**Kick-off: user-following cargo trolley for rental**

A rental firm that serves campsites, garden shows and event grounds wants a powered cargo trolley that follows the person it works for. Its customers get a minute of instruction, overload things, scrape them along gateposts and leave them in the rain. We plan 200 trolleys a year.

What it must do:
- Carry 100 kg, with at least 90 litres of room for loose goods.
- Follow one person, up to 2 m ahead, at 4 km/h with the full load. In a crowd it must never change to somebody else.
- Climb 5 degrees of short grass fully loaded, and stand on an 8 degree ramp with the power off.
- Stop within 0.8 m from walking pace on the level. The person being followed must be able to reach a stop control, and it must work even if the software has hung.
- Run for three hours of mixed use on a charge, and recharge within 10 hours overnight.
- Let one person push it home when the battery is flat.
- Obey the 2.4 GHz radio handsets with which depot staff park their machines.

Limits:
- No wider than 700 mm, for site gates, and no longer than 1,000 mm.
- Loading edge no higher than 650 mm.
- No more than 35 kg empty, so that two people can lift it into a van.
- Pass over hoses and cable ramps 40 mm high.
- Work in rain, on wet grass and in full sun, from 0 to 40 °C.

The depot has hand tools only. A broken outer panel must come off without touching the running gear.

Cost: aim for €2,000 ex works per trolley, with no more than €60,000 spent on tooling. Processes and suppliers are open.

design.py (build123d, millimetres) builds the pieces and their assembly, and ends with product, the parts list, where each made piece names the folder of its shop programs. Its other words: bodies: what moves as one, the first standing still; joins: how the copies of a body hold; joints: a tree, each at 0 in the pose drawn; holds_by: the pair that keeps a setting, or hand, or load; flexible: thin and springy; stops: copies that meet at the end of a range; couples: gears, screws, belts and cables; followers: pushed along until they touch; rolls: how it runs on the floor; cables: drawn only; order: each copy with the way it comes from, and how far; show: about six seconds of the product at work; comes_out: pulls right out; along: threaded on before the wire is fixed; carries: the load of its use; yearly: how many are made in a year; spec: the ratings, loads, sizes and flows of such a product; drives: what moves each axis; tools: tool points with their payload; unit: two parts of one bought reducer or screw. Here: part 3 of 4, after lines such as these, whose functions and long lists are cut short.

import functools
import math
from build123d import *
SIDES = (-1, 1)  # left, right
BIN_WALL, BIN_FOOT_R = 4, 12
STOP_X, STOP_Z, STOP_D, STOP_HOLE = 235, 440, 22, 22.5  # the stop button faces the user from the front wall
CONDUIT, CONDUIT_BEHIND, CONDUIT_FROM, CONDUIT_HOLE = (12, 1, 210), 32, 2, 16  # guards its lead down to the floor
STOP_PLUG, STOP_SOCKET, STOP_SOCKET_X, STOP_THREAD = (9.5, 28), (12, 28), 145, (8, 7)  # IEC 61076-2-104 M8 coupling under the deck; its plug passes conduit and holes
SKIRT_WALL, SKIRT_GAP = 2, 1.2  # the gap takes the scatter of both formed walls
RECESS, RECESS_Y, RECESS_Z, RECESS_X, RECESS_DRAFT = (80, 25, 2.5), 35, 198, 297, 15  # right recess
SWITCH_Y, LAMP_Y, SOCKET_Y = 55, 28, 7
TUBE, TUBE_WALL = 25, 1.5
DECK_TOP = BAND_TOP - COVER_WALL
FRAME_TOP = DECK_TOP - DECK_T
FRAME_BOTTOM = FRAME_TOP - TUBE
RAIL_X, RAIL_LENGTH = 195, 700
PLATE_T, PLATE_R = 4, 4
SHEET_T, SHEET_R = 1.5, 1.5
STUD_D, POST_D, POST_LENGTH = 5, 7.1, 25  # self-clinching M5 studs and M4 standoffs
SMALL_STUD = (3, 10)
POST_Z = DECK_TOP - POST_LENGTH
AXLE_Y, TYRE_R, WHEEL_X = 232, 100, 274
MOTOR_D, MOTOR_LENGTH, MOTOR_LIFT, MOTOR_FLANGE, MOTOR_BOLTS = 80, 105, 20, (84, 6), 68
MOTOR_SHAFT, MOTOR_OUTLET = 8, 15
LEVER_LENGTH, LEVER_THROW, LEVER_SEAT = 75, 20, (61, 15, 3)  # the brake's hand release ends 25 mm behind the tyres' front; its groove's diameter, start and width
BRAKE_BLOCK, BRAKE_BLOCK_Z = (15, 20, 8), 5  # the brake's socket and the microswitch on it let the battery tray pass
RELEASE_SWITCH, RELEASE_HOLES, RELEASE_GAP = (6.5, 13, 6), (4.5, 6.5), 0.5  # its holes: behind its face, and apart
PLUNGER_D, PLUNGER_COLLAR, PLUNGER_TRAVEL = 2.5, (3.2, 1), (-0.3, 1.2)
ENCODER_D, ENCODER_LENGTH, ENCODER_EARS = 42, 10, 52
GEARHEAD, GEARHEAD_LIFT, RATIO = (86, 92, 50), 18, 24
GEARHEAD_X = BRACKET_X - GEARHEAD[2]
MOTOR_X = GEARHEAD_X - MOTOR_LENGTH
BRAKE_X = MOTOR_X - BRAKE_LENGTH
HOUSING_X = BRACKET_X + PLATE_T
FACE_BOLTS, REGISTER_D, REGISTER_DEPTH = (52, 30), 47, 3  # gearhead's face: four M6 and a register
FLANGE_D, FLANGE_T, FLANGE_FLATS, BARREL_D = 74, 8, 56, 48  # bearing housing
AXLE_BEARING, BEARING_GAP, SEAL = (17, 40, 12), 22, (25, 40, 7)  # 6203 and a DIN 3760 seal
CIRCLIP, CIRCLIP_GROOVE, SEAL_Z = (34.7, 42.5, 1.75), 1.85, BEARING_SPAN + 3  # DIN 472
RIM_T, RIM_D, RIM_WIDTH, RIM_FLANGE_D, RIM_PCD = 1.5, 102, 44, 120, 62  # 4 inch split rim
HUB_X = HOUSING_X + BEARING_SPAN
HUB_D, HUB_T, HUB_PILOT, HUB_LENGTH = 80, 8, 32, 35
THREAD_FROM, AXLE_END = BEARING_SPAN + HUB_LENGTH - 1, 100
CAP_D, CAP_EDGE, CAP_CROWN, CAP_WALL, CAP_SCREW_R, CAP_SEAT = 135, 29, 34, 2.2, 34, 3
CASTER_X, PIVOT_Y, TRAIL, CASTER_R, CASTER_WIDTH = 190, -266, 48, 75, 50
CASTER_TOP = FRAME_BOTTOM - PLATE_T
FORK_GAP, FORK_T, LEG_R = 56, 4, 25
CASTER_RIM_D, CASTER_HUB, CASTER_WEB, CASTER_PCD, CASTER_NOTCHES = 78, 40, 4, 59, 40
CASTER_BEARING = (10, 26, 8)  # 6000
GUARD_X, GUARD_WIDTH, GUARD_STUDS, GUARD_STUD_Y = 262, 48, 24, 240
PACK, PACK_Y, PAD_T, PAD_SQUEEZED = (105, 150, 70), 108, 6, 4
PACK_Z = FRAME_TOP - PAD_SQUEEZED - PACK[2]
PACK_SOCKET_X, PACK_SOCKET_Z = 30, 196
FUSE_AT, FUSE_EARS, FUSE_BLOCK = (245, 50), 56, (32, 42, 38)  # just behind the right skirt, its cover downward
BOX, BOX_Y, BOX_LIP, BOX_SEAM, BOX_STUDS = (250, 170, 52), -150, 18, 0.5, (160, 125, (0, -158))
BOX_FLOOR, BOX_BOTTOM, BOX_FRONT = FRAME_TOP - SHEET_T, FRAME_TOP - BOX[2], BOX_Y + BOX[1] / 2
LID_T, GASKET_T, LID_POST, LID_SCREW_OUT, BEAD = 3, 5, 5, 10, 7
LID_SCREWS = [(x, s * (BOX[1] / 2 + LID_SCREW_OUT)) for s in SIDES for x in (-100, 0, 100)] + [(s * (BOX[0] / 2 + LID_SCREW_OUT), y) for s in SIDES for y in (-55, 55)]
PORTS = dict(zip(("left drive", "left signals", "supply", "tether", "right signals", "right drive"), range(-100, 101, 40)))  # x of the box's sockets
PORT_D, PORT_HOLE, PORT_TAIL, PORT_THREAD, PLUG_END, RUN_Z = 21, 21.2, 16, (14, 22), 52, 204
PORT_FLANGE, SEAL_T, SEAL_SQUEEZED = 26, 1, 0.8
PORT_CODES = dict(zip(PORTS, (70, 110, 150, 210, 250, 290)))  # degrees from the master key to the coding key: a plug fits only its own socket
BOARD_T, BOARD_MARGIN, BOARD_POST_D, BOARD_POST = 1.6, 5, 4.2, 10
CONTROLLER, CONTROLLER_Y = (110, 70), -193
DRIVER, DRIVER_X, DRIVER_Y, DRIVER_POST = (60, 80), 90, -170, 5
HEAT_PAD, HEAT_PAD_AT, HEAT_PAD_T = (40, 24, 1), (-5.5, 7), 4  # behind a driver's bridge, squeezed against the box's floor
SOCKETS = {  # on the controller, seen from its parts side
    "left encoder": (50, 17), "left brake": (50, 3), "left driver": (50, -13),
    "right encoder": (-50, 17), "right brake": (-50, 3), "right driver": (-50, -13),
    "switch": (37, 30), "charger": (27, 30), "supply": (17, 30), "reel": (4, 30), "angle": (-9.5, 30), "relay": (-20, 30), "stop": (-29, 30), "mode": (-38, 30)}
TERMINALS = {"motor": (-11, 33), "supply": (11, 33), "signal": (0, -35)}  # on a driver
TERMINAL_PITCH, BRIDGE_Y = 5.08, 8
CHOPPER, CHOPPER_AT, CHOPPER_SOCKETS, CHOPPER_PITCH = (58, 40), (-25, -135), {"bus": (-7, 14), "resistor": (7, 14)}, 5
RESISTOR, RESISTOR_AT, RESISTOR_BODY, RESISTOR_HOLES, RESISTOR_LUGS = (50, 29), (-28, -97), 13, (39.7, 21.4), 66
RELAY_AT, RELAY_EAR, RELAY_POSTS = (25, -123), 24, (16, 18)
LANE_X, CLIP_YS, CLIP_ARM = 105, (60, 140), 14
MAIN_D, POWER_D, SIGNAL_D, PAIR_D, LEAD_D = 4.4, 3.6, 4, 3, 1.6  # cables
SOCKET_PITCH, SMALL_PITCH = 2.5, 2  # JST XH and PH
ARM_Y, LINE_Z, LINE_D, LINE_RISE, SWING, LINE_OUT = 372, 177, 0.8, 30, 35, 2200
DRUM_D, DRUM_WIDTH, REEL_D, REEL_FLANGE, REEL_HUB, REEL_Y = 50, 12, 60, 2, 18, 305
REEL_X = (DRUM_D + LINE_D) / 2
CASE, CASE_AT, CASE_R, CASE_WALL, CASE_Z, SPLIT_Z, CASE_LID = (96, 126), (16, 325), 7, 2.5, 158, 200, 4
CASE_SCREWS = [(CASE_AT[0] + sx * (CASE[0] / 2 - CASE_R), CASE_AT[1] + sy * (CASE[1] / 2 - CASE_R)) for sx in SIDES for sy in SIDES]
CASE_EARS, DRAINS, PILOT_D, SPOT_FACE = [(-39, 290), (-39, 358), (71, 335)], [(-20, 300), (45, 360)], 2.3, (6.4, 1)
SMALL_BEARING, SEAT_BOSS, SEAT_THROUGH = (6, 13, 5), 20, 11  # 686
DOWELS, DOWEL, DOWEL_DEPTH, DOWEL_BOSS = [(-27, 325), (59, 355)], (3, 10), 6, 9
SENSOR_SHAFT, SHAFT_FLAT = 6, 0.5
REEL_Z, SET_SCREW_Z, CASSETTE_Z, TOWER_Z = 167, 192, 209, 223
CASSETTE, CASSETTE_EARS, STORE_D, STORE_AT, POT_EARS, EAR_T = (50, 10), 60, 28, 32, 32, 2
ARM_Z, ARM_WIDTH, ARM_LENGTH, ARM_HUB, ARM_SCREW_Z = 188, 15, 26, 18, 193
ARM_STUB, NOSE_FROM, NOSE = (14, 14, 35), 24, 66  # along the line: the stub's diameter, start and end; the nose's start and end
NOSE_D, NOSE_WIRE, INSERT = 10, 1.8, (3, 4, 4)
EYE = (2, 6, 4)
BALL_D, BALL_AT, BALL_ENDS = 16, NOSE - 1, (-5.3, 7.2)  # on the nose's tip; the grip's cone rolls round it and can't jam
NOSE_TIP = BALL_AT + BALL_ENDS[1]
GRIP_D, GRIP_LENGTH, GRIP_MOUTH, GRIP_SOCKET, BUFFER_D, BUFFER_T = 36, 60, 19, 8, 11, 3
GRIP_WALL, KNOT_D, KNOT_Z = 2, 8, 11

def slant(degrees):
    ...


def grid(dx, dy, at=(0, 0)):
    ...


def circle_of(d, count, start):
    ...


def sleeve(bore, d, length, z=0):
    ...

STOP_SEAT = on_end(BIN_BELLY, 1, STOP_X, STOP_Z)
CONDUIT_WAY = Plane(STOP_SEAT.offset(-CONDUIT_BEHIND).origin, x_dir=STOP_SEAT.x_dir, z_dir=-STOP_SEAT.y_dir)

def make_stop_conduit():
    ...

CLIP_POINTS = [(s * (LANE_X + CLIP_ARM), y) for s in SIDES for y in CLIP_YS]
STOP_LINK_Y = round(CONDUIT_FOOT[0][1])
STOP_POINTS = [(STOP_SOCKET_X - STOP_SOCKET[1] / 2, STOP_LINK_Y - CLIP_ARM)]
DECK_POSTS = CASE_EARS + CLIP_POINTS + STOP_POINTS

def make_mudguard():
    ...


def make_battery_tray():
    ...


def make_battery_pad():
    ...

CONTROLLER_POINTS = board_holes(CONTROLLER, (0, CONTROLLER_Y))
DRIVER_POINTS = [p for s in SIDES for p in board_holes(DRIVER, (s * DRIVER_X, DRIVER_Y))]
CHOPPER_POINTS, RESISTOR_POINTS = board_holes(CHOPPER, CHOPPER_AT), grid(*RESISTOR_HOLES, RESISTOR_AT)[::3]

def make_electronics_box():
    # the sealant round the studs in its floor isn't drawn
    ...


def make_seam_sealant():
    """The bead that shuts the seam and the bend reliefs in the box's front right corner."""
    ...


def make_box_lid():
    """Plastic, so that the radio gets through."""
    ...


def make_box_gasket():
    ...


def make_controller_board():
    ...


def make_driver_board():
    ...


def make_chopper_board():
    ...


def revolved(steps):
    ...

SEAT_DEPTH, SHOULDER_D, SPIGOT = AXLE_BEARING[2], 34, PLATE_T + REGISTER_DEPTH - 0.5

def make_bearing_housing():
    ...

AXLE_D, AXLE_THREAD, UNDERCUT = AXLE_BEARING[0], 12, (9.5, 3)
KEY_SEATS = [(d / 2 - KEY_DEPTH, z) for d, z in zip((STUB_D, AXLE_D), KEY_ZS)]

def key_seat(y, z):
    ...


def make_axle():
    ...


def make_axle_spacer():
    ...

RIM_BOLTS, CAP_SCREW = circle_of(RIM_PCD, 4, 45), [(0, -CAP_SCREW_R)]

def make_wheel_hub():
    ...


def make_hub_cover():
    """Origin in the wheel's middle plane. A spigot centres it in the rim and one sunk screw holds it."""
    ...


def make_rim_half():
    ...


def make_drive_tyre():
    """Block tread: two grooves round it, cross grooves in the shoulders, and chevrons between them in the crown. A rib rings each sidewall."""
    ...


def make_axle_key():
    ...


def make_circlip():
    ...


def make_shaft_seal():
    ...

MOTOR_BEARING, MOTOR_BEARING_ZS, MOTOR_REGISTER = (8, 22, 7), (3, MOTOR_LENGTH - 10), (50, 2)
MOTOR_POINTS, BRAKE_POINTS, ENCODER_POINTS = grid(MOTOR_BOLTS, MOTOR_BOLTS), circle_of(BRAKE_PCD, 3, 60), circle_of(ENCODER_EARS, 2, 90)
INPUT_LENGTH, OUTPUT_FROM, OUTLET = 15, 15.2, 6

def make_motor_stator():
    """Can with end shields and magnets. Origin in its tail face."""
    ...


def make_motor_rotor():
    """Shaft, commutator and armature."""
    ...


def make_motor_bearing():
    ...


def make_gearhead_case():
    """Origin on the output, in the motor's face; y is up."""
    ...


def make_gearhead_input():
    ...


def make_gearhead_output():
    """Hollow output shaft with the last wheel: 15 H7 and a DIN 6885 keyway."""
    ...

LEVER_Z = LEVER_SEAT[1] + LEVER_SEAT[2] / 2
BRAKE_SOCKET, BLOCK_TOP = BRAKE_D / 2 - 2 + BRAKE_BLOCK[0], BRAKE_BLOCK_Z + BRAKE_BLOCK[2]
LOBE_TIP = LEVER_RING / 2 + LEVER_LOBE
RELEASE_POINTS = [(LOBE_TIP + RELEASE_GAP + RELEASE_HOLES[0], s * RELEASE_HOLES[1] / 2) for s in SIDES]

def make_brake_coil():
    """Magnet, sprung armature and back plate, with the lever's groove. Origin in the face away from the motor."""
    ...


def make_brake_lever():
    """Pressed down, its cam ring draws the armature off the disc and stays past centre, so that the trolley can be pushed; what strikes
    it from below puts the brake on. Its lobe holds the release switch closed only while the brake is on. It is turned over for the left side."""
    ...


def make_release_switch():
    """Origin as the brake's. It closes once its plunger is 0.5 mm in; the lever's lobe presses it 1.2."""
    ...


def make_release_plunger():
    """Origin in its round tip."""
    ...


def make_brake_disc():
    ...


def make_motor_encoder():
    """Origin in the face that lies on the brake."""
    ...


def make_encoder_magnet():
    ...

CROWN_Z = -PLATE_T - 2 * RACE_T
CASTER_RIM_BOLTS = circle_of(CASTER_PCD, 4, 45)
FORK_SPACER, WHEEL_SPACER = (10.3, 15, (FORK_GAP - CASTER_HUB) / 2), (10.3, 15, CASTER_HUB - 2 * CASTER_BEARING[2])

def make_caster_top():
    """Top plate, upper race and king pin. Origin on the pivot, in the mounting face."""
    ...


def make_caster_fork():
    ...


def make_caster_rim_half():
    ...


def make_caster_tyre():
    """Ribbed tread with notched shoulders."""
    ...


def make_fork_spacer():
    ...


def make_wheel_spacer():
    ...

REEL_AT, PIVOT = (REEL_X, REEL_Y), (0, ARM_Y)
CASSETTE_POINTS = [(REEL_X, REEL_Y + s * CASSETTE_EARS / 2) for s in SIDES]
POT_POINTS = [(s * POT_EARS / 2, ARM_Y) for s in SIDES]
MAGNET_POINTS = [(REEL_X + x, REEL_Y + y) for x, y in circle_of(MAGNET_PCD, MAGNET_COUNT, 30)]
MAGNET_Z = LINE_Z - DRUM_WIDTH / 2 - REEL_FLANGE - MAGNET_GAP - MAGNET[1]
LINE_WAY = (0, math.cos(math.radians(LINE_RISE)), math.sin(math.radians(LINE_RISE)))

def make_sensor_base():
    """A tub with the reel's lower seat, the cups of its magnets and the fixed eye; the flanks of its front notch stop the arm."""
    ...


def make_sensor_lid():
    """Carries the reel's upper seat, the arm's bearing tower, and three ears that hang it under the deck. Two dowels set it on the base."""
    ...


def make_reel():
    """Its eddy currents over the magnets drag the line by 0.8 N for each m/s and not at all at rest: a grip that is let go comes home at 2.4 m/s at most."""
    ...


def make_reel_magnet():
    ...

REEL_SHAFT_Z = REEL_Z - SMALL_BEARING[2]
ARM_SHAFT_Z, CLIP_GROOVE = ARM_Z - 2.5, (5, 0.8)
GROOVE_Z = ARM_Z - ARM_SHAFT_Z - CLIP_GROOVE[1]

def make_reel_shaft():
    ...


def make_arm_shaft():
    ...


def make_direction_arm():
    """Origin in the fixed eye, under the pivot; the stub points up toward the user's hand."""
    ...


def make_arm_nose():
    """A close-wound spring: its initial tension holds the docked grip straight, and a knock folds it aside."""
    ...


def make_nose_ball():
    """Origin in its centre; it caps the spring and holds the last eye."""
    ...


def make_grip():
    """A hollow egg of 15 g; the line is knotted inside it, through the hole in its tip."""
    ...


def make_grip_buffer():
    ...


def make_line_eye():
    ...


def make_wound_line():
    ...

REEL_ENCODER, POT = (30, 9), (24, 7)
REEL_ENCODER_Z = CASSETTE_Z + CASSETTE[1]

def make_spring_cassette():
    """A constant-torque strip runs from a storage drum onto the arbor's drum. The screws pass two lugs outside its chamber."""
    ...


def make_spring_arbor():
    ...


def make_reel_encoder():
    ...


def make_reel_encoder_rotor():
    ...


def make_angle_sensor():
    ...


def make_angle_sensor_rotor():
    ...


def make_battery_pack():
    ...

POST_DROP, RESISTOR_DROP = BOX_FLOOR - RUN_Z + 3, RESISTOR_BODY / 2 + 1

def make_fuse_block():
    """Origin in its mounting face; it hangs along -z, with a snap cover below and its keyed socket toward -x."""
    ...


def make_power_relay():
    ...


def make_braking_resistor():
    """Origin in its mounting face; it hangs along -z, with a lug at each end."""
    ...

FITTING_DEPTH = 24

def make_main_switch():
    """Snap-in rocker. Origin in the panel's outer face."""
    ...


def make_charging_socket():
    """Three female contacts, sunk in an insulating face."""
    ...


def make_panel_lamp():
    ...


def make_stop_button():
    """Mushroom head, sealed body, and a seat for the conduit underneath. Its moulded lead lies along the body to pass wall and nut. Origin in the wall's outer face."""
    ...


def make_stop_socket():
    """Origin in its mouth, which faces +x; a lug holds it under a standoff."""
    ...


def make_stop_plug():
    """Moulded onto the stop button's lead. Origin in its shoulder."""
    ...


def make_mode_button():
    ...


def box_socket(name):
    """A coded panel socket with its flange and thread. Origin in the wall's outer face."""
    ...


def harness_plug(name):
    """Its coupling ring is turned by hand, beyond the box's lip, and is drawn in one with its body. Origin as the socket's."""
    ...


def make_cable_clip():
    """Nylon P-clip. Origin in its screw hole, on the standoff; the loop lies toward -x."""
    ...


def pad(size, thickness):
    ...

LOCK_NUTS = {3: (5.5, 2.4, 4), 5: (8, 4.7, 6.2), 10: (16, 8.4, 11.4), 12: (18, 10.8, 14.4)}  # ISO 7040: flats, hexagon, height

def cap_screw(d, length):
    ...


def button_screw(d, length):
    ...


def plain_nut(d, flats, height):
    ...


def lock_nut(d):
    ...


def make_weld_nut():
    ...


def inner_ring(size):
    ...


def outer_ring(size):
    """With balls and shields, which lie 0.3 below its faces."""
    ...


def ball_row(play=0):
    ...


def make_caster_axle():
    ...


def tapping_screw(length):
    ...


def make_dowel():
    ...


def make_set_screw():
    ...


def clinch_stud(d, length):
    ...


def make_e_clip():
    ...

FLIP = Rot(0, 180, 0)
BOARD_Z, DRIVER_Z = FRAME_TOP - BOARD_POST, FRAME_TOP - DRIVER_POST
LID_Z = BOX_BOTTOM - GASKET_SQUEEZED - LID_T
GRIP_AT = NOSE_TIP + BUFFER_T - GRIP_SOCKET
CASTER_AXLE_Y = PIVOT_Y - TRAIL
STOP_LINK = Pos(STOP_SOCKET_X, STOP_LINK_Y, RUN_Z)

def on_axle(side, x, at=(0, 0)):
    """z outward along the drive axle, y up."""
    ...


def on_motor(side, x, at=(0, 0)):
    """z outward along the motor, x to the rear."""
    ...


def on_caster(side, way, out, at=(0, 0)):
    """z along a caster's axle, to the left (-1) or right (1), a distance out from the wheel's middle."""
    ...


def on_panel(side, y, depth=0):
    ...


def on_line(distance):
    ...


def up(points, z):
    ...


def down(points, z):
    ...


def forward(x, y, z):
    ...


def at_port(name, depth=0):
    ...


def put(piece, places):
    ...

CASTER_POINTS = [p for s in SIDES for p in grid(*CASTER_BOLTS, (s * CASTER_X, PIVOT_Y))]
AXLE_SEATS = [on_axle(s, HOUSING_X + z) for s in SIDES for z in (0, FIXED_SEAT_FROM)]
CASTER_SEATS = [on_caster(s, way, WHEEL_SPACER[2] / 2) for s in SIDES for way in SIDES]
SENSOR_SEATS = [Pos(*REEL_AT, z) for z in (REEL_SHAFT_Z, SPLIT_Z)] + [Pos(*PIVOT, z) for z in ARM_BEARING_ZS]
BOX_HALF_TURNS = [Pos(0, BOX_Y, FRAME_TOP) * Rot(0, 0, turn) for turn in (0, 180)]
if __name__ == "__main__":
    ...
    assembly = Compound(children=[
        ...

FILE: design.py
        *put(revolved(sleeve(4, POST_D, POST_LENGTH)), down(DECK_POSTS, DECK_TOP)),  # Deck standoff
        *put(make_mudguard(), [Pos(s * GUARD_X, GUARD_STUD_Y, FRAME_TOP) for s in SIDES]),  # Mudguard
        # gearmotors
        *put(make_gearhead_case(), [on_axle(s, GEARHEAD_X) for s in SIDES]),  # Gearhead case
        *put(make_gearhead_output(), [on_axle(s, GEARHEAD_X) for s in SIDES]),  # Gearhead output
        *put(make_gearhead_input(), [on_motor(s, GEARHEAD_X) for s in SIDES]),  # Gearhead input
        *put(make_motor_stator(), [on_motor(s, MOTOR_X) for s in SIDES]),  # Motor stator
        *put(make_motor_rotor(), [on_motor(s, MOTOR_X) for s in SIDES]),  # Motor rotor
        *put(make_motor_bearing(), [on_motor(s, MOTOR_X + z) for s in SIDES for z in MOTOR_BEARING_ZS]),  # Motor bearing
        *put(cap_screw(5, 16), [on_motor(s, GEARHEAD_X - MOTOR_FLANGE[1], p) * FLIP for s in SIDES for p in MOTOR_POINTS]),  # Motor screw
        *put(make_brake_coil(), [on_motor(s, BRAKE_X) for s in SIDES]),  # Brake coil
        *put(make_brake_disc(), [on_motor(s, BRAKE_X) for s in SIDES]),  # Brake disc
        *put(make_brake_lever(), [on_motor(s, BRAKE_X + LEVER_Z) * Rot(180 * (s < 0), 0, LEVER_THROW / 2) for s in SIDES]),  # Brake lever
        *put(make_release_switch(), [on_motor(s, BRAKE_X) for s in SIDES]),  # Release switch
        *put(make_release_plunger(), [on_motor(s, BRAKE_X + LEVER_Z, (LOBE_TIP, 0)) * Rot(0, 90, 0) for s in SIDES]),  # Release plunger
        *put(cap_screw(2, 10), [on_motor(s, BRAKE_X + BLOCK_TOP + RELEASE_SWITCH[2], p) for s in SIDES for p in RELEASE_POINTS]),  # Switch screw
        *put(cap_screw(3, 25), [on_motor(s, BRAKE_X, p) * FLIP for s in SIDES for p in BRAKE_POINTS]),  # Brake screw
        *put(make_motor_encoder(), [on_motor(s, BRAKE_X) for s in SIDES]),  # Motor encoder
        *put(make_encoder_magnet(), [on_motor(s, BRAKE_X) for s in SIDES]),  # Encoder magnet
        *put(button_screw(3, 6), [on_motor(s, BRAKE_X - EAR_T, p) * FLIP for s in SIDES for p in ENCODER_POINTS]),  # Encoder screw
        # axles and drive wheels
        *put(make_bearing_housing(), [on_axle(s, HOUSING_X) for s in SIDES]),  # Bearing housing
        *put(cap_screw(6, 25), [on_axle(s, HOUSING_X + FLANGE_T, p) for s in SIDES for p in grid(*FACE_BOLTS)]),  # Housing screw
        *put(outer_ring(AXLE_BEARING), AXLE_SEATS),  # Axle bearing outer
        *put(inner_ring(AXLE_BEARING), AXLE_SEATS),  # Axle bearing inner
        *put(make_axle_spacer(), [on_axle(s, HOUSING_X + SEAT_DEPTH) for s in SIDES]),  # Axle spacer
        *put(make_circlip(), [on_axle(s, HUB_X) for s in SIDES]),  # Circlip
        *put(make_shaft_seal(), [on_axle(s, HOUSING_X + SEAL_Z) for s in SIDES]),  # Shaft seal
        *put(make_axle(), [on_axle(s, HOUSING_X) for s in SIDES]),  # Axle
        *put(make_axle_key(), [on_axle(s, HOUSING_X) * Location(key_seat(*seat)) for s in SIDES for seat in KEY_SEATS]),  # Axle key
        *put(make_wheel_hub(), [on_axle(s, HUB_X) for s in SIDES]),  # Wheel hub
        *put(revolved(sleeve(13, 24, 2.5)), [on_axle(s, HUB_X + HUB_LENGTH) for s in SIDES]),  # Axle washer
        *put(lock_nut(AXLE_THREAD), [on_axle(s, HUB_X + HUB_LENGTH + 2.5) for s in SIDES]),  # Axle nut
        *put(make_rim_half(), [on_axle(s, WHEEL_X) * turn for s in SIDES for turn in (FLIP, Rot())]),  # Rim half
        *put(make_drive_tyre(), [on_axle(s, WHEEL_X) for s in SIDES]),  # Drive tyre
        *put(cap_screw(6, 12), [on_axle(s, WHEEL_X + RIM_T, p) for s in SIDES for p in RIM_BOLTS]),  # Wheel screw
        *put(make_hub_cover(), [on_axle(s, WHEEL_X) for s in SIDES]),  # Hub cover
        *put(cap_screw(4, 12), [on_axle(s, WHEEL_X + RIM_T + CAP_SEAT, CAP_SCREW[0]) for s in SIDES]),  # Hub cover screw
        # casters
        *put(make_caster_top(), [Pos(s * CASTER_X, PIVOT_Y, CASTER_TOP) for s in SIDES]),  # Caster top
        *put(make_caster_fork(), [Pos(s * CASTER_X, PIVOT_Y, CASTER_TOP) for s in SIDES]),  # Caster fork
        *put(make_weld_nut(), up(CASTER_POINTS, FRAME_BOTTOM)),  # Weld nut
        *put(cap_screw(8, 16), down(CASTER_POINTS, CASTER_TOP - PLATE_T)),  # Caster screw
        *put(make_caster_tyre(), [on_caster(s, 1, 0) for s in SIDES]),  # Caster tyre
        *put(make_caster_rim_half(), [on_caster(s, way, 0) for s in SIDES for way in SIDES]),  # Caster rim half
        *put(cap_screw(5, 16), [on_caster(s, 1, CASTER_WEB, p) for s in SIDES for p in CASTER_RIM_BOLTS]),  # Rim screw
        *put(lock_nut(5), [on_caster(s, -1, CASTER_WEB, (-x, y)) for s in SIDES for x, y in CASTER_RIM_BOLTS]),  # Rim nut
        *put(outer_ring(CASTER_BEARING) - ball_row(0.05), CASTER_SEATS),  # Caster bearing outer
        *put(inner_ring(CASTER_BEARING) + ball_row(), CASTER_SEATS),  # Caster bearing inner
        *put(make_wheel_spacer(), [on_caster(s, 1, -WHEEL_SPACER[2] / 2) for s in SIDES]),  # Wheel spacer
        *put(make_fork_spacer(), [on_caster(s, way, CASTER_HUB / 2) for s in SIDES for way in SIDES]),  # Fork spacer
        *put(revolved(sleeve(10.5, 20, 2)), [on_caster(s, -1, FORK_GAP / 2 + FORK_T) for s in SIDES]),  # Caster washer
        *put(make_caster_axle(), [on_caster(s, -1, FORK_GAP / 2 + FORK_T + 2) for s in SIDES]),  # Caster axle
        *put(lock_nut(10), [on_caster(s, 1, FORK_GAP / 2 + FORK_T) for s in SIDES]),  # Caster axle nut
        # supply and electronics
        Pos(0, PACK_Y, PACK_Z) * make_battery_tray(),  # Battery tray-1
        Pos(0, PACK_Y, PACK_Z) * make_battery_pack(),  # Battery pack-1
        Pos(0, PACK_Y, FRAME_TOP - PAD_T) * make_battery_pad(),  # Battery pad-1
        Pos(0, BOX_Y, FRAME_TOP) * make_electronics_box(),  # Electronics box-1
        *put(make_seam_sealant(), BOX_HALF_TURNS),  # Seam sealant
        *put(mirror(make_seam_sealant(), Plane.YZ), BOX_HALF_TURNS),  # Mirrored sealant
        Pos(0, BOX_Y, BOX_BOTTOM - GASKET_T) * make_box_gasket(),  # Box gasket-1
        Pos(0, BOX_Y, LID_Z) * make_box_lid(),  # Box lid-1
        *put(revolved(sleeve(4, POST_D, LID_POST)), down([(x, BOX_Y + y) for x, y in LID_SCREWS], BOX_BOTTOM + SHEET_T)),  # Lid standoff
        *put(button_screw(4, 8), down([(x, BOX_Y + y) for x, y in LID_SCREWS], LID_Z)),  # Lid screw
        *put(revolved(sleeve(3, BOARD_POST_D, BOARD_POST)), down(CONTROLLER_POINTS, FRAME_TOP)),  # Board standoff
        *put(revolved(sleeve(3, BOARD_POST_D, DRIVER_POST)), down(DRIVER_POINTS + CHOPPER_POINTS, FRAME_TOP)),  # Driver standoff
        *put(pad(HEAT_PAD, HEAT_PAD_T), [place * Pos(*HEAT_PAD_AT) for place in down([(s * DRIVER_X, DRIVER_Y) for s in SIDES], BOX_FLOOR)]),  # Heat pad
        Pos(0, CONTROLLER_Y, BOARD_Z) * FLIP * make_controller_board(),  # Controller board-1
        *put(make_driver_board(), down([(s * DRIVER_X, DRIVER_Y) for s in SIDES], DRIVER_Z)),  # Driver board
        Pos(*CHOPPER_AT, DRIVER_Z) * FLIP * make_chopper_board(),  # Chopper board-1
        *put(button_screw(3, 6), down(CONTROLLER_POINTS, BOARD_Z - BOARD_T) + down(DRIVER_POINTS + CHOPPER_POINTS, DRIVER_Z - BOARD_T)),  # Board screw
        Pos(*RESISTOR_AT, BOX_FLOOR) * make_braking_resistor(),  # Braking resistor-1
        *put(clinch_stud(*SMALL_STUD), down(RESISTOR_POINTS, FRAME_TOP)),  # Resistor stud
        *put(lock_nut(SMALL_STUD[0]), down(RESISTOR_POINTS, BOX_FLOOR - EAR_T)),  # Resistor nut
        Pos(*FUSE_AT, FRAME_TOP) * make_fuse_block(),  # Fuse block-1
        Pos(*RELAY_AT, BOX_FLOOR) * make_power_relay(),  # Power relay-1
        at_port("left drive") * box_socket("left drive"),  # Left drive socket-1
        at_port("left signals") * box_socket("left signals"),  # Left signals socket-1
        at_port("supply") * box_socket("supply"),  # Supply socket-1
        at_port("tether") * box_socket("tether"),  # Tether socket-1
        at_port("right signals") * box_socket("right signals"),  # Right signals socket-1
        at_port("right drive") * box_socket("right drive"),  # Right drive socket-1
        *put(revolved(sleeve(PORT_D, PORT_FLANGE, SEAL_T)), map(at_port, PORTS)),  # Socket seal
        *put(plain_nut(PORT_D, 25, 4), [at_port(name, SHEET_T) * FLIP for name in PORTS]),  # Socket nut
        at_port("left drive") * harness_plug("left drive"),  # Left drive plug-1
        at_port("left signals") * harness_plug("left signals"),  # Left signals plug-1
        at_port("supply") * harness_plug("supply"),  # Supply plug-1
        at_port("tether") * harness_plug("tether"),  # Tether plug-1
        at_port("right signals") * harness_plug("right signals"),  # Right signals plug-1
        at_port("right drive") * harness_plug("right drive"),  # Right drive plug-1

        *put(make_cable_clip(), [Pos(x, y, POST_Z) * Rot(0, 0, 180 * (x < 0)) for x, y in CLIP_POINTS]),  # Cable clip
        *put(button_screw(4, 8), down(CLIP_POINTS + STOP_POINTS, POST_Z - EAR_T)),  # Clip screw
        on_panel(-1, SWITCH_Y) * make_main_switch(),  # Main switch-1
        on_panel(-1, SOCKET_Y) * make_charging_socket(),  # Charging socket-1
        on_panel(-1, LAMP_Y) * make_panel_lamp(),  # Panel lamp-1
        Location(STOP_SEAT) * make_stop_button(),  # Stop button-1
        Location(STOP_SEAT.offset(-BIN_WALL - 0.1)) * FLIP * plain_nut(STOP_D, 27, 4),  # Stop nut-1
        Location(CONDUIT_WAY.offset(CONDUIT_FROM)) * make_stop_conduit(),  # Stop conduit-1
        STOP_LINK * make_stop_socket(),  # Stop socket-1
        STOP_LINK * Rot(0, 90, 0) * make_stop_plug(),  # Stop plug-1
        on_panel(1, SOCKET_Y) * make_mode_button(),  # Mode button-1
        *put(plain_nut(16, 19, 3), [on_panel(s, SOCKET_Y, SKIRT_WALL) * FLIP for s in SIDES]),  # Panel nut
        make_sensor_base(),  # Sensor base-1
        make_sensor_lid(),  # Sensor lid-1
        *put(make_dowel(), up(DOWELS, SPLIT_Z - DOWEL_DEPTH)),  # Dowel
        *put(tapping_screw(9.5), up(CASE_SCREWS, SPLIT_Z + CASE_LID - SPOT_FACE[1]) + up(POT_POINTS, TOWER_Z + EAR_T)),  # Tapping screw
        *put(tapping_screw(19), up(CASSETTE_POINTS, REEL_ENCODER_Z + EAR_T)),  # Cassette screw
        *put(cap_screw(4, 20), down(CASE_EARS, SPLIT_Z)),  # Module screw
        *put(outer_ring(SMALL_BEARING), SENSOR_SEATS),  # Sensor bearing outer
        *put(inner_ring(SMALL_BEARING), SENSOR_SEATS),  # Sensor bearing inner
        Pos(*REEL_AT, REEL_SHAFT_Z) * make_reel_shaft(),  # Reel shaft-1
        Pos(*REEL_AT, REEL_Z) * make_reel(),  # Reel-1
        *put(make_reel_magnet(), up(MAGNET_POINTS, MAGNET_Z)),  # Reel magnet
        *put(make_set_screw(), [Pos(x + SENSOR_SHAFT / 2 - SHAFT_FLAT + 6, y, z) * Rot(0, 90, 0) for x, y, z in ((*REEL_AT, SET_SCREW_Z), (*PIVOT, ARM_SCREW_Z))]),  # Set screw
        Pos(*REEL_AT, LINE_Z) * make_wound_line(),  # Wound line-1
        Pos(*REEL_AT, CASSETTE_Z) * make_spring_cassette(),  # Spring cassette-1
        Pos(*REEL_AT, CASSETTE_Z) * make_spring_arbor(),  # Spring arbor-1
        Pos(*REEL_AT, REEL_ENCODER_Z) * make_reel_encoder(),  # Reel encoder-1
        Pos(*REEL_AT, REEL_ENCODER_Z) * make_reel_encoder_rotor(),  # Reel encoder rotor-1
        Pos(*PIVOT, ARM_SHAFT_Z) * make_arm_shaft(),  # Arm shaft-1
        Pos(*PIVOT, LINE_Z) * make_direction_arm(),  # Direction arm-1
        Pos(ARM_HUB / 2 - 0.5, ARM_Y, ARM_SCREW_Z) * Rot(0, 90, 0) * revolved(sleeve(*INSERT, -INSERT[2])),  # Arm insert-1
        on_line(NOSE_FROM) * make_arm_nose(),  # Arm nose-1
        on_line(BALL_AT) * make_nose_ball(),  # Nose ball-1
        Pos(*PIVOT, ARM_SHAFT_Z + GROOVE_Z) * make_e_clip(),  # E-clip-1
        Pos(*PIVOT, TOWER_Z) * make_angle_sensor(),  # Angle sensor-1
        Pos(*PIVOT, TOWER_Z) * make_angle_sensor_rotor(),  # Angle sensor rotor-1
        *put(make_line_eye(), [forward(0, ARM_Y - EYE[2], LINE_Z), on_line(NOSE_TIP - EYE[2])]),  # Line eye
        on_line(GRIP_AT) * make_grip(),  # Grip-1
        on_line(NOSE_TIP) * make_grip_buffer(),  # Grip buffer-1
    ])


# ---------------------------------------------------------------- cables
# Rails: the pack gives 25.2 V, 15 Ah, 40 A. Through the 40 A fuse (4 mm2, two poles of the supply plug each way) and the
# relay it feeds the bus of both driver boards (10.5 A rated, 20 A peak each, 2.5 mm2). Through the 5 A fuse and the main
# switch it feeds the lamp and the controller, which makes 5 V, 1 A for the three encoders and 3.3 V, 0.2 A for its
# processor, the radio, the accelerometer and the angle sensor.
# Stop chain: the stop button and both brakes' release switches lie in series between that switched rail and the relay's
# coil, both brakes (0.26 A each), the precharge and the gate that passes the drivers' ENABLE. If one opens, the drives
# are cut twice without the processor and the brakes fall in; with a lever released the trolley can't be driven.
# Precharge: the controller fills the bus through 22 ohm (1.3 A, 0.2 s) and closes the relay within 2 V of the pack.
# A bus that doesn't fall with the relay open is a welded contact, and the controller then refuses to drive.
# Braking: a grip that is let go runs home, and the drivers ramp to a stop with 10 A (290 N), less if the nose dips.
# They return 300 W at most. The 28.7 V charger stops at 4.1 V a cell, which leaves room for 100 m of descent with the
# full load. If the pack still refuses, the chopper board holds the bus under 31 V by the braking resistor (14 A, 430 W,
# 2.5 mm2); the controller reads that on the bus and slows to 0.2 m/s, which leaves the resistor 10 W.
# Slopes: by its accelerometer the controller refuses more than 8 degrees, and slows to 0.8 m/s down 5 and 0.4 m/s down 8.
# The charger's 2 A reach the pack through a blocking diode on the controller and the 5 A fuse; the socket's third contact
# tells the controller not to drive. Six plugs, each with a coding of its own, join the harness to the closed box. Each drive
# plug: a motor's red and black lead, and four cores to its brake and release switch. Left signals: encoder, switch and
# charger. Right signals: encoder, mode button, and the stop button by way of its coupling under the deck. Tether: the
# reel's encoder and the angle sensor.
PLUG_Z, TERMINAL_Z, LOW_Z = BOARD_Z - BOARD_T, DRIVER_Z - BOARD_T - 6, BOX_BOTTOM + 9
MOTOR_Z, DROP_Y = TYRE_R + MOTOR_LIFT, CLIP_YS[1] + 24
INSIDE_Y, OUTSIDE_Y = BOX_FRONT - PORT_TAIL, BOX_FRONT + PLUG_END


def cable(d, colour, *corners):
    """A cable on the chassis along these corners, each rounded as widely as its legs allow."""
    points = [Vector(*c) for c in corners]
    legs = [b - a for a, b in zip(points, points[1:])]
    need = [0, *(slant(a.get_angle(b) / 2) for a, b in zip(legs, legs[1:])), 0]
    through = [(points[0], legs[0])]
    for k in range(1, len(legs)):
        if need[k] > 0.01:
            radius = min(60, *(0.98 * legs[j].length / (need[j] + need[j + 1]) for j in (k - 1, k)))
            through += [(points[k] + leg.normalized() * (way * radius * need[k]), leg) for way, leg in ((-1, legs[k - 1]), (1, legs[k]))]
    through.append((points[-1], legs[-1]))
    return {"d": d, "finish": f"{colour} rubber", "through": [["chassis", list(p), list(way.normalized())] for p, way in through]}


def plug(name, aside=0):
    """Down out of a socket on the controller, or out of the pole that lies this far from its middle."""
    x, y = SOCKETS[name]
    return [(-x - aside, CONTROLLER_Y + y, z) for z in (PLUG_Z, LOW_Z)]


def at_chopper(name, pole):
    """Down out of one pole of a socket on the chopper board."""
    x, y = CHOPPER_SOCKETS[name]
    return [(CHOPPER_AT[0] - x - pole * CHOPPER_PITCH / 2, CHOPPER_AT[1] + y, z) for z in (DRIVER_Z - BOARD_T, RUN_Z - 4)]


def terminal(side, name, pole):
    """Forward out of a screw terminal on a driver board."""
    x, y = TERMINALS[name]
    return [(side * DRIVER_X - x + pole * TERMINAL_PITCH / 2, DRIVER_Y + y + out, TERMINAL_Z) for out in (5, 15)]


def port(name, place, way):
    """Straight out of the back of a socket in the box (-1) or of its plug (1), at one of three places."""
    dx, dz = circle_of(5.5, 3, 270)[place]
    y = OUTSIDE_Y if way > 0 else INSIDE_Y
    return [(PORTS[name] + dx, y + way * out, RUN_Z + dz) for out in (0, 14)]


def way_in(name, through, place):
    """From the controller, under the relay, to a socket in the wall."""
    return [*plug(name), (PORTS[through], INSIDE_Y - 40, LOW_Z), *port(through, place, -1)[::-1]]


def lane(side, place=None):
    """Forward through both clips on one side, at one of six places round the bundle, or in its middle."""
    dx, dz = (0, 0) if place is None else circle_of(9, 6, 0)[place]
    return [(side * (LANE_X + dx), y, RUN_Z + dz) for y in (CLIP_YS[0] - 22, CLIP_YS[0] - 6, CLIP_YS[1] + 6, DROP_Y)]


def socket_on(side, x, d):
    """Into the socket on the rear of a motor or encoder."""
    return [(side * x, DROP_Y + 4, MOTOR_Z), (side * x, AXLE_Y - d / 2 - OUTLET, MOTOR_Z)]


def at_brake(side, x, out, drop=0):
    """Into the rear of a brake's socket or of its release switch."""
    return [(side * (BRAKE_X + x), AXLE_Y - BRAKE_SOCKET - back, MOTOR_Z - drop) for back in (out, -1)]


def fitting(side, y):
    return [(side * (RAIL_X + 30), y, RECESS_Z), (side * (RECESS_X - FITTING_DEPTH), y, RECESS_Z)]


def at_fuse(place):
    """Out of one of the five poles of the fuse block's socket, and under the rail."""
    x, y = FUSE_AT[0] - FUSE_BLOCK[0] / 2 - OUTLET, FUSE_AT[1] + 5.5 * (place - 2)
    return [(x, y, RUN_Z), (RAIL_X - 10, y, RUN_Z), (LANE_X + 40, y - 30, RUN_Z - 22)]


def harness():
    relay = [(*post, RUN_Z) for post in grid(*RELAY_POSTS, RELAY_AT)]
    pack_y, cross_y, low = PACK_Y - PACK[1] / 2 - OUTLET, INSIDE_Y - 28, RUN_Z - 22
    cables = []
    # supply
    for colour, pole, place in (("red", 1, 3), ("black", -1, 4)):
        x, way = PACK_SOCKET_X + pole * MAIN_D / 2, at_fuse(place)[::-1]
        cables.append(cable(MAIN_D, colour, (x, pack_y, PACK_SOCKET_Z), (x, pack_y - 22, PACK_SOCKET_Z), (x + 30, pack_y - 22, low + 3 * pole), *way))
    for d, colour, place in ((PAIR_D, "red", 0), (MAIN_D, "red", 1), (MAIN_D, "black", 2)):
        cables.append(cable(d, colour, *port("supply", place, 1), (PORTS["supply"] + 5 * place, OUTSIDE_Y + 22, low - 5 * (place + 1)), (LANE_X - 20, OUTSIDE_Y + 22, low - 5 * (place + 1)), *at_fuse(place)[::-1]))
    cables.append(cable(MAIN_D, "red", *port("supply", 1, -1), (relay[1][0] - 16, relay[1][1], RUN_Z), relay[1]))
    for colour, pole, place in (("red", -1, 0), ("black", 1, 2)):
        cables.append(cable(LEAD_D, colour, *plug("supply", pole * SOCKET_PITCH / 2), (PORTS["supply"] - pole, INSIDE_Y - 40, LOW_Z), *port("supply", place, -1)[::-1]))
    for colour, pole, post in (("red", -1, relay[0]), ("black", 0, relay[2]), ("orange", 1, relay[3])):  # coil, and precharge
        cables.append(cable(LEAD_D, colour, *plug("relay", pole * SMALL_PITCH), (post[0], post[1] - 10, LOW_Z), post))
    # chopper and braking resistor
    plus, minus = at_chopper("bus", 1), at_chopper("bus", -1)
    cables.append(cable(POWER_D, "red", *plus, (RELAY_AT[0] - 10, plus[1][1] - 3, RUN_Z - 6), relay[3]))
    cables.append(cable(POWER_D, "black", *minus, *port("supply", 2, -1)[::-1]))
    for pole in SIDES:
        way, lug = at_chopper("resistor", pole), (RESISTOR_AT[0] - pole * RESISTOR_LUGS / 2, RESISTOR_AT[1])
        cables.append(cable(POWER_D, "orange", *way, (*lug, way[1][2]), (*lug, BOX_FLOOR - RESISTOR_DROP)))
    # drives
    for side, name in zip(SIDES, ("left", "right")):
        drive, signals = f"{name} drive", f"{name} signals"
        for colour, pole, place, source in (("red", 1, 1, [relay[3], (relay[3][0], cross_y + 8, RUN_Z - 8)]), ("black", -1, 2, port("supply", 2, -1))):
            end = terminal(side, "supply", pole)
            cables.append(cable(POWER_D, colour, *source, (side * DRIVER_X / 2, cross_y + 8 + pole * 2, RUN_Z - 2 - pole * 6), (end[0][0], cross_y, RUN_Z + 4), *end[::-1]))
            cables.append(cable(POWER_D, colour, *terminal(side, "motor", pole), *port(drive, place, -1)[::-1]))
            lead = socket_on(side, MOTOR_X + MOTOR_OUTLET + pole * 2, MOTOR_D)
            cables.append(cable(POWER_D, colour, *port(drive, place, 1), *lane(side, place - 1), *lead))
        x, y = TERMINALS["signal"]
        cables.append(cable(SIGNAL_D, "grey", *plug(f"{name} driver"), *[(side * DRIVER_X - x, DRIVER_Y + y, z) for z in (LOW_Z, DRIVER_Z - BOARD_T)]))
        cables += [cable(SIGNAL_D, "red", *way_in(f"{name} brake", drive, 0)), cable(SIGNAL_D, "black", *way_in(f"{name} encoder", signals, 1))]
        block = BRAKE_BLOCK_Z + BRAKE_BLOCK[2] / 2
        cables.append(cable(SIGNAL_D, "red", *port(drive, 0, 1), *lane(side, 5), (side * LANE_X, DROP_Y, 140), *at_brake(side, block, 26)))
        cables += [cable(LEAD_D, "black", *at_brake(side, LEVER_Z, 7, drop)[::-1], *at_brake(side, block - 3, 7, drop)) for drop in (-5, 5)]
        cables.append(cable(SIGNAL_D, "black", *port(signals, 1, 1), *lane(side, 4), (side * LANE_X, DROP_Y, 145), *socket_on(side, BRAKE_X - ENCODER_LENGTH / 2, ENCODER_D)))
    # tether module and stop button
    under = (LANE_X, AXLE_Y + TUBE + 5, RUN_Z - 4)
    reel_z, pot_z, pot_y = REEL_ENCODER_Z + REEL_ENCODER[1] / 2, TOWER_Z + POT[1] / 2, ARM_Y - POT[0] / 2 - OUTLET
    cables += [cable(SIGNAL_D, "grey", *way_in("reel", "tether", 2)), cable(PAIR_D, "grey", *way_in("angle", "tether", 1)), cable(PAIR_D, "black", *way_in("stop", "right signals", 2))]
    cables.append(cable(SIGNAL_D, "grey", *port("tether", 2, 1), *lane(1, 3), under, (LANE_X - 10, REEL_Y, reel_z), (REEL_X + REEL_ENCODER[0] / 2 + OUTLET, REEL_Y, reel_z)))
    cables.append(cable(PAIR_D, "grey", *port("tether", 1, 1), *lane(1, 2)[:3], (LANE_X, AXLE_Y - TUBE, RUN_Z), under, (LANE_X - 20, REEL_Y - 20, pot_z + 3), (0, REEL_Y - 24, pot_z + 3), (0, pot_y - 14, pot_z + 1), (0, pot_y, pot_z)))
    foot, head = (tuple(CONDUIT_WAY.offset(s).origin) for s in (STOP_Z - RUN_Z + 30, CONDUIT_FROM))  # the lead hangs slack, so that its plug can be drawn
    tail, tip = STOP_SOCKET_X - STOP_SOCKET[1], STOP_SOCKET_X + STOP_PLUG[1]
    cables.append(cable(PAIR_D, "black", *port("right signals", 2, 1), *lane(1), (LANE_X + 8, AXLE_Y + TUBE, RUN_Z), *[(x, STOP_LINK_Y, RUN_Z) for x in (tail - 18, tail)]))
    cables.append(cable(PAIR_D, "black", *[(x, STOP_LINK_Y, RUN_Z) for x in (tip, tip + 12)], (RAIL_X + 5, *foot[1:]), foot, head))
    # skirt fittings
    for side, name, signals, place, y in ((-1, "switch", "left signals", 2, SWITCH_Y), (-1, "charger", "left signals", 0, SOCKET_Y), (1, "mode", "right signals", 0, SOCKET_Y)):
        cables.append(cable(PAIR_D, "black", *way_in(name, signals, place)))
        cables.append(cable(PAIR_D, "black", *port(signals, place, 1), (side * (LANE_X + 30), y / 3 + 2, RUN_Z - 12), *fitting(side, y)))
    for colour, y, way in (("red", SWITCH_Y, 1), ("black", SOCKET_Y, -1)):
        behind = FITTING_DEPTH + 12 - RECESS_X
        cables.append(cable(LEAD_D, colour, (12 - RECESS_X, LAMP_Y + way, RECESS_Z), (behind, LAMP_Y + way, RECESS_Z), (behind, y - 3 * way, RECESS_Z), fitting(-1, y - 3 * way)[1]))
    line = [[body, [0, y, LINE_Z], [0, 1, 0]] for body, y in (("reel", REEL_Y), ("chassis", ARM_Y - 2 * EYE[2]), ("chassis", ARM_Y - 2))]
    line += [[body, list(on_line(s).position), LINE_WAY] for body, s in (("arm", 3), ("arm", NOSE_TIP), ("grip", NOSE_TIP + BUFFER_T), ("grip", GRIP_AT + KNOT_Z))]
    return cables + [{"d": LINE_D, "finish": "black plastic", "through": line}]


# ---------------------------------------------------------------- product
def made(folder, material, finish, **more):
    return {"folder": folder, "material": material, "finish": finish, **more}


def unit(name, material, finish, grams, *threads):
    return {"bought": name, "material": material, "finish": finish, "grams": grams, **({"threads": sum(threads, [])} if threads else {})}


def thread(d, pitch, points, z0, z1, male=False):
    return [{"male": male, "d": d, "pitch": pitch, "from": [x, y, z0], "to": [x, y, z1]} for x, y in points]


def copies(name, *numbers):
    return [f"{name}-{n}" for n in numbers]


def first(name, last, start=1):
    return copies(name, *range(start, last + 1))


def of(k, *names, each=1):
    """The copies of these pieces on the left (0) or right (1)."""
    return [c for name in names for c in first(name, (k + 1) * each, k * each + 1)]


def step(names, way=None, travel=40, **more):
    return {"put": [names] if isinstance(names, str) else names, **({"from": list(way), "travel": travel} if way else {}), **more}


def group(name, *steps):
    return {"group": name, "steps": list(steps)}


UP, DOWN, AHEAD, BEHIND, LEFT, RIGHT = (0, 0, 1), (0, 0, -1), (0, 1, 0), (0, -1, 0), (-1, 0, 0), (1, 0, 0)
CENTRE, HANDS = [(0, 0)], ("left", "right")


def ring_pair(name, n):
    return copies(f"{name} outer", n) + copies(f"{name} inner", n)


def caster_steps(k):
    parts = of(k, "Caster top") + bodies_of(k)[f"{HANDS[k]} fork"] + bodies_of(k)[f"{HANDS[k]} caster"]
    return [step(parts, DOWN), step(of(k, "Caster screw", each=4), DOWN, 17)]


def drive_steps(k):
    a, b, hand = 2 * k + 1, 2 * k + 2, HANDS[k]
    out, inward = (LEFT, RIGHT) if k == 0 else (RIGHT, LEFT)
    return [
        group(f"{hand} brake", step(of(k, "Brake coil", "Brake disc", "Brake lever")), step(of(k, "Release switch", "Release plunger"), BEHIND), step(of(k, "Switch screw", each=2), out)),
        group(f"{hand} gearmotor", step(of(k, "Gearhead case", "Gearhead input", "Gearhead output")), step(of(k, "Motor stator", "Motor rotor") + of(k, "Motor bearing", each=2), inward),
              step(of(k, "Motor screw", each=4), inward), step(f"@{hand} brake", inward), step(of(k, "Brake screw", each=3), inward),
              step(of(k, "Motor encoder", "Encoder magnet"), inward), step(of(k, "Encoder screw", each=2), inward)),
        # each bearing is pressed by its tight ring; the axle goes in against a tube on the outboard inner ring, before the seal
        group(f"{hand} shaft", step(of(k, "Axle")), step(ring_pair("Axle bearing", a), out, 110), step(of(k, "Axle spacer"), out, 100)),
        group(f"{hand} axle", step(of(k, "Bearing housing")), step(ring_pair("Axle bearing", b), out), step(of(k, "Circlip"), out), step(f"@{hand} shaft", inward, 120),
              step(of(k, "Shaft seal"), out, 60), step(of(k, "Axle key", each=2), UP)),
        step(f"@{hand} gearmotor", DOWN, 120), step(f"@{hand} axle", out), step(of(k, "Housing screw", each=4), out),
        step(of(k, "Wheel hub"), out, 60), step(of(k, "Axle washer"), out), step(of(k, "Axle nut"), out),
        step(f"Rim half-{a}", out, 60), step(of(k, "Drive tyre"), out, 70), step(f"Rim half-{b}", out), step(of(k, "Wheel screw", each=4), out),
        step(of(k, "Hub cover"), out), step(of(k, "Hub cover screw"), out, 50)]


def wheel_joins(k):
    pairs = [(f"Axle bearing inner-{n}", f"Axle-{k + 1}") for n in (2 * k + 1, 2 * k + 2)]
    pairs += [(part, f"Bearing housing-{k + 1}") for part in (f"Axle bearing outer-{2 * k + 2}", f"Shaft seal-{k + 1}")]
    pairs += [(f"Caster bearing outer-{n}", f"Caster rim half-{n}") for n in (2 * k + 1, 2 * k + 2)]
    return [[*pair, "press"] for pair in pairs]


def bodies_of(k):
    hand = HANDS[k]
    return {
        f"{hand} wheel": of(k, "Drive tyre", "Wheel hub", "Axle", "Axle spacer", "Axle washer", "Axle nut", "Hub cover", "Hub cover screw", "Gearhead output")
        + of(k, "Rim half", "Axle key", "Axle bearing inner", each=2) + of(k, "Wheel screw", each=4),
        f"{hand} rotor": of(k, "Motor rotor", "Gearhead input", "Brake disc", "Encoder magnet"),
        f"{hand} lever": of(k, "Brake lever"),
        f"{hand} plunger": of(k, "Release plunger"),
        f"{hand} fork": of(k, "Caster fork", "Caster axle", "Caster washer", "Caster axle nut", "Wheel spacer") + of(k, "Fork spacer", "Caster bearing inner", each=2),
        f"{hand} caster": of(k, "Caster tyre") + of(k, "Caster rim half", "Caster bearing outer", each=2) + of(k, "Rim screw", "Rim nut", each=4)}


def joints_of(k):
    hand, side = HANDS[k], SIDES[k]
    return [
        {"name": f"{hand} wheel", "type": "hinge", "on": "chassis", "moves": f"{hand} wheel", "at": [side * WHEEL_X, AXLE_Y, TYRE_R], "axis": LEFT},
        {"name": f"{hand} rotor", "type": "hinge", "on": "chassis", "moves": f"{hand} rotor", "at": [side * GEARHEAD_X, AXLE_Y, MOTOR_Z], "axis": LEFT},
        {"name": f"{hand} release", "type": "hinge", "on": "chassis", "moves": f"{hand} lever", "at": [side * (BRAKE_X + LEVER_Z), AXLE_Y, MOTOR_Z], "axis": LEFT,
         "range": [0, LEVER_THROW], "holds_by": of(k, "Brake lever", "Brake coil")},
        {"name": f"{hand} plunger", "type": "slide", "on": "chassis", "moves": f"{hand} plunger", "at": [side * (BRAKE_X + LEVER_Z), AXLE_Y - LOBE_TIP, MOTOR_Z], "axis": AHEAD, "range": list(PLUNGER_TRAVEL)},
        {"name": f"{hand} swivel", "type": "hinge", "on": "chassis", "moves": f"{hand} fork", "at": [side * CASTER_X, PIVOT_Y, CASTER_TOP + CROWN_Z], "axis": UP},
        {"name": f"{hand} caster", "type": "hinge", "on": f"{hand} fork", "moves": f"{hand} caster", "at": [side * CASTER_X, CASTER_AXLE_Y, CASTER_R], "axis": LEFT}]


MOTOR = "permanent-magnet DC motor 24 V 200 W, 3000 rpm, 0.64 N m, with thermal cut-out"
GEARBOX = f"gearbox, three-stage reducer {RATIO}:1, hollow output 15 mm"
# The brakes give 290 N at the tyres, 360 N with the gears' friction, against 240 N of rated drive. They hold the full trolley on 13 degrees, 1.6 times
# what the permitted 8 ask, and stop it in 0.55 m at most at the permitted speeds. Stronger ones would pitch 50 kg in the bin's front half over the axle.
BRAKE = "spring-applied brake 24 V 6 W, 0.6 N m, with latching hand release"
MICROSWITCH = "sealed microswitch 30 V 2 A, pin plunger, normally open"
ENCODER = "magnetic encoder 5 V, two channels, 8 mm bore"
SWIVEL = "swivel castor complete with foam-filled wheel 150 x 50, plate 100 x 80, double ball race, 90 kg"
SPRING = "constant-torque spring motor cassette, 18 turns, 0.05 N m"  # 2 N in the line from home to full reach
LENGTH_SENSOR = "hollow-shaft absolute encoder 5 V, 16 turns, IP67, 6 mm bore"
ANGLE_SENSOR = "hollow-shaft Hall angle sensor 3.3 V, IP67, 6 mm bore"
SOCKET_THREADS = thread(PORT_D, 1, CENTRE, 0, -9, male=True) + thread(PORT_D, 1, CENTRE, *PORT_THREAD[::-1], male=True)
INSERTS = {"left drive": "2 poles 30 A and 4 poles 5 A", "supply": "5 poles 30 A", "left signals": "9 poles 5 A", "tether": "7 poles 5 A", "right signals": "8 poles 5 A"}
INSERTS["right drive"] = INSERTS["left drive"]
BOX_SOCKETS, HARNESS_PLUGS = ([f"{name.capitalize()} {half}-1" for name in PORTS] for half in ("socket", "plug"))
SKIRT_STUDS = {skirt: first("Skirt stud", last, start) for skirt, start, last in (("Front", 1, 2), ("Rear", 3, 4), ("Left", 5, 7), ("Right", 8, 10))}
SEALANT = first("Seam sealant", 2) + first("Mirrored sealant", 2)
RIM_TAPES = ["Bow tape-1", *first("Leg tape", 2)]
STEEL, MILD_STEEL, ALLOY, SHEET = "structural steel S355", "mild steel S235", "aluminium 6061-T6", "aluminium 5052-H32"

product = {
    "name": "Tether-following cargo trolley",
    "yearly": 200,
    "pieces": {
        "Bin": made("bin", "ABS", "black plastic"),
        "Chassis cover": made("chassis_cover", "ABS", "black plastic"),
        "Front skirt": made("front_skirt", "ASA", "white plastic"),
        "Rear skirt": made("rear_skirt", "ASA", "white plastic"),
        "Left skirt": made("left_skirt", "ASA", "white plastic"),
        "Right skirt": made("right_skirt", "ASA", "white plastic"),
        "Hub cover": made("hub_cover", "ASA", "white plastic"),
        "Rail": made("rail", STEEL, "black paint"),
        "Cross member": made("cross_member", STEEL, "black paint"),
        "Motor bracket": made("motor_bracket", MILD_STEEL, "black paint"),
        "Caster plate": made("caster_plate", STEEL, "black paint"),
        "Deck": made("deck", SHEET, "black anodised aluminium"),
        "Mudguard": made("mudguard", SHEET, "black paint"),
        "Battery tray": made("battery_tray", SHEET, "black paint"),
        "Battery pad": made("battery_pad", "foam", "black foam"),
        "Electronics box": made("electronics_box", SHEET, "black anodised aluminium"),
        "Box gasket": made("box_gasket", "foam", "black foam"),
        "Box lid": made("box_lid", "ABS", "black plastic"),
        "Controller board": made("controller_board", "FR4", "green plastic"),
        "Driver board": made("driver_board", "FR4", "green plastic"),
        "Chopper board": made("chopper_board", "FR4", "green plastic"),
        "Bearing housing": made("bearing_housing", ALLOY, "black anodised aluminium"),
        "Axle": made("axle", "steel C45", "zinc steel", threads=thread(AXLE_THREAD, 1.75, CENTRE, AXLE_END, THREAD_FROM + UNDERCUT[1], male=True)),
        "Axle spacer": made("axle_spacer", "stainless steel 303", "stainless steel"),
        "Wheel hub": made("wheel_hub", "steel C45", "zinc steel"),
        "Bin stiffener": made("bin_stiffener", "aluminium 6063-T6", "black paint"),
        "Rim bar": made("rim_bar", "aluminium 6063-T6", "black paint"),
        "Stop conduit": made("stop_conduit", "PVC", "black plastic"),
        "Sensor base": made("sensor_base", "PA12", "black plastic"),
        "Sensor lid": made("sensor_lid", "PA12", "black plastic"),
        "Direction arm": made("direction_arm", "PA12", "black plastic"),
        "Reel": made("reel", ALLOY, "black anodised aluminium"),
        "Reel shaft": made("reel_shaft", "stainless steel 303", "stainless steel"),
        "Arm shaft": made("arm_shaft", "stainless steel 303", "stainless steel"),
        "Nose ball": made("nose_ball", "PA12", "black plastic"),
        "Grip": made("grip", "PA12", "white plastic"),
        "Motor stator": unit(MOTOR, "steel", "black paint", 1120, thread(3, 0.5, BRAKE_POINTS, 0, 8)),
        "Motor rotor": unit(MOTOR, "steel", "copper", 680),
        "Motor bearing": unit(MOTOR, "steel", "steel", 12),
        "Gearhead case": unit(GEARBOX, "aluminium", "black paint", 680, thread(5, 0.8, grid(MOTOR_BOLTS, MOTOR_BOLTS, (0, MOTOR_LIFT)), 0, 14), thread(6, 1, grid(*FACE_BOLTS), GEARHEAD[2], GEARHEAD[2] - 17)),
        "Gearhead input": unit(GEARBOX, "steel", "steel", 20),
        "Gearhead output": unit(GEARBOX, "steel", "steel", 190),
        "Brake coil": unit(BRAKE, "steel", "blackened steel", 260, thread(3, 0.5, ENCODER_POINTS, 0, 7), thread(2, 0.4, RELEASE_POINTS, BLOCK_TOP, BLOCK_TOP - 6)),
        "Brake disc": unit(BRAKE, "steel", "steel", 25),
        "Brake lever": unit(BRAKE, "steel", "blackened steel", 38),
        "Release switch": unit(MICROSWITCH, "PBT", "black plastic", 1.5),
        "Release plunger": unit(MICROSWITCH, "acetal", "red plastic", 0.1),
        "Motor encoder": unit(ENCODER, "PBT", "black plastic", 15),
        "Encoder magnet": unit(ENCODER, "ferrite", "dark grey plastic", 6),
        "Drive tyre": unit("foam-filled tyre 200 x 60, block tread", "rubber", "black rubber", 650),
        "Rim half": unit("half of a pressed steel split rim, 4 inch", "steel", "black paint", 150),
        "Caster top": unit(SWIVEL, "steel", "zinc steel", 330),
        "Caster fork": unit(SWIVEL, "steel", "zinc steel", 520),
        "Caster tyre": unit(SWIVEL, "rubber", "black rubber", 280),
        "Caster rim half": unit(SWIVEL, "PA6", "black plastic", 45),
        "Caster axle": unit(SWIVEL, "steel", "zinc steel", 60, thread(10, 1.5, CENTRE, -54, -80, male=True)),
        "Caster axle nut": unit(SWIVEL, "steel", "zinc steel", 11, thread(10, 1.5, CENTRE, 0, LOCK_NUTS[10][2])),
        "Rim screw": unit(SWIVEL, "steel", "blackened steel", 3.5, thread(5, 0.8, CENTRE, 0, -16, male=True)),
        "Rim nut": unit(SWIVEL, "steel", "zinc steel", 1.5, thread(5, 0.8, CENTRE, 0, LOCK_NUTS[5][2])),
        **{name: unit(SWIVEL, "steel", "zinc steel", grams) for name, grams in {
            "Caster washer": 4, "Caster bearing outer": 14, "Caster bearing inner": 6, "Wheel spacer": 17, "Fork spacer": 6}.items()},
        "Circlip": {**unit("circlip for bores DIN 472 40 x 1.75", "spring steel", "blackened steel", 5), "flexible": True},
        "Shaft seal": unit("lip seal DIN 3760 25 x 40 x 7", "rubber NBR", "black rubber", 8),
        "Axle key": unit("parallel key DIN 6885 A 5 x 5 x 20", "steel", "steel", 4),
        "Battery pack": unit("sealed lithium-ion pack 7S5P 25.2 V 15 Ah, 40 A, one port for charge and load, with protection board and thermistor", "ABS", "dark blue plastic", 2000),
        "Fuse block": unit("sealed blade fuse block 32 V with 40 A and 5 A fuses, a negative post and a snap cover", "PBT", "black plastic", 60),
        "Power relay": unit("relay 70 A, coil 24 V 1.8 W", "PBT", "black plastic", 35),
        "Braking resistor": unit("wirewound braking resistor 2.2 ohm in aluminium case HS50, with thermal fuse", "aluminium", "aluminium", 35),  # 50 W lasting, 500 W for a second
        "Main switch": unit("snap-in rocker switch 24 V 16 A, sealed", "PA6", "black plastic", 10),
        "Charging socket": unit("sealed charging socket 16 mm, 3 sunk female contacts, 30 V 5 A", "zinc", "blackened steel", 14, thread(16, 1, CENTRE, 0, -14, male=True)),
        "Panel lamp": unit("panel lamp 4 mm, LED with resistor, 24 V 0.1 W", "PC", "white plastic", 1),
        "Stop button": unit("sealed emergency stop button 22 mm, 40 mm latching head, normally closed, 24 V 3 A, with moulded lead", "PA6", "red plastic", 40, thread(STOP_D, 1, CENTRE, 0, -14, male=True)),
        "Stop nut": unit("panel nut M22x1", "PA6", "black plastic", 2, thread(STOP_D, 1, CENTRE, 0, 4)),
        "Stop socket": unit("keyed M8 cable socket with mounting lug, IP67, 2 poles 4 A", "PA6", "black plastic", 7,
                            [{"male": False, "d": STOP_THREAD[0], "pitch": 1, "from": [0, 0, 0], "to": [-STOP_THREAD[1] - 2, 0, 0]}]),
        "Stop plug": unit("keyed M8 moulded plug, IP67, 2 poles 4 A", "PA6", "black plastic", 5, thread(STOP_THREAD[0], 1, CENTRE, 0, -STOP_THREAD[1], male=True)),
        "Mode button": unit("push button 16 mm, 24 V 2 A", "PA6", "black plastic", 9, thread(16, 1, CENTRE, 0, -14, male=True)),
        "Panel nut": unit("panel nut M16x1", "brass", "nickel", 3, thread(16, 1, CENTRE, 0, 3)),
        **{f"{name.capitalize()} socket": unit(f"panel socket 21 mm, IP68, {INSERTS[name]}, key coded {code}", "PA6", "black plastic", 13, SOCKET_THREADS) for name, code in PORT_CODES.items()},
        "Socket seal": unit("flat seal 21 x 26 x 1", "rubber EPDM", "black rubber", 0.2),
        "Socket nut": unit("panel nut M21x1", "PA6", "black plastic", 2, thread(PORT_D, 1, CENTRE, 0, 4)),
        **{f"{name.capitalize()} plug": unit(f"cable plug 21 mm, IP68, {INSERTS[name]}, key coded {code}", "PA6", "black plastic", 22, thread(PORT_D, 1, CENTRE, *PORT_THREAD)) for name, code in PORT_CODES.items()},
        **{name: unit("polyurethane seam sealant", "polyurethane", "black rubber", 2) for name in ("Seam sealant", "Mirrored sealant")},
        "Heat pad": unit("self-adhesive thermal gap pad 40 x 24 x 4, 3 W/m K", "silicone", "grey rubber", 11),
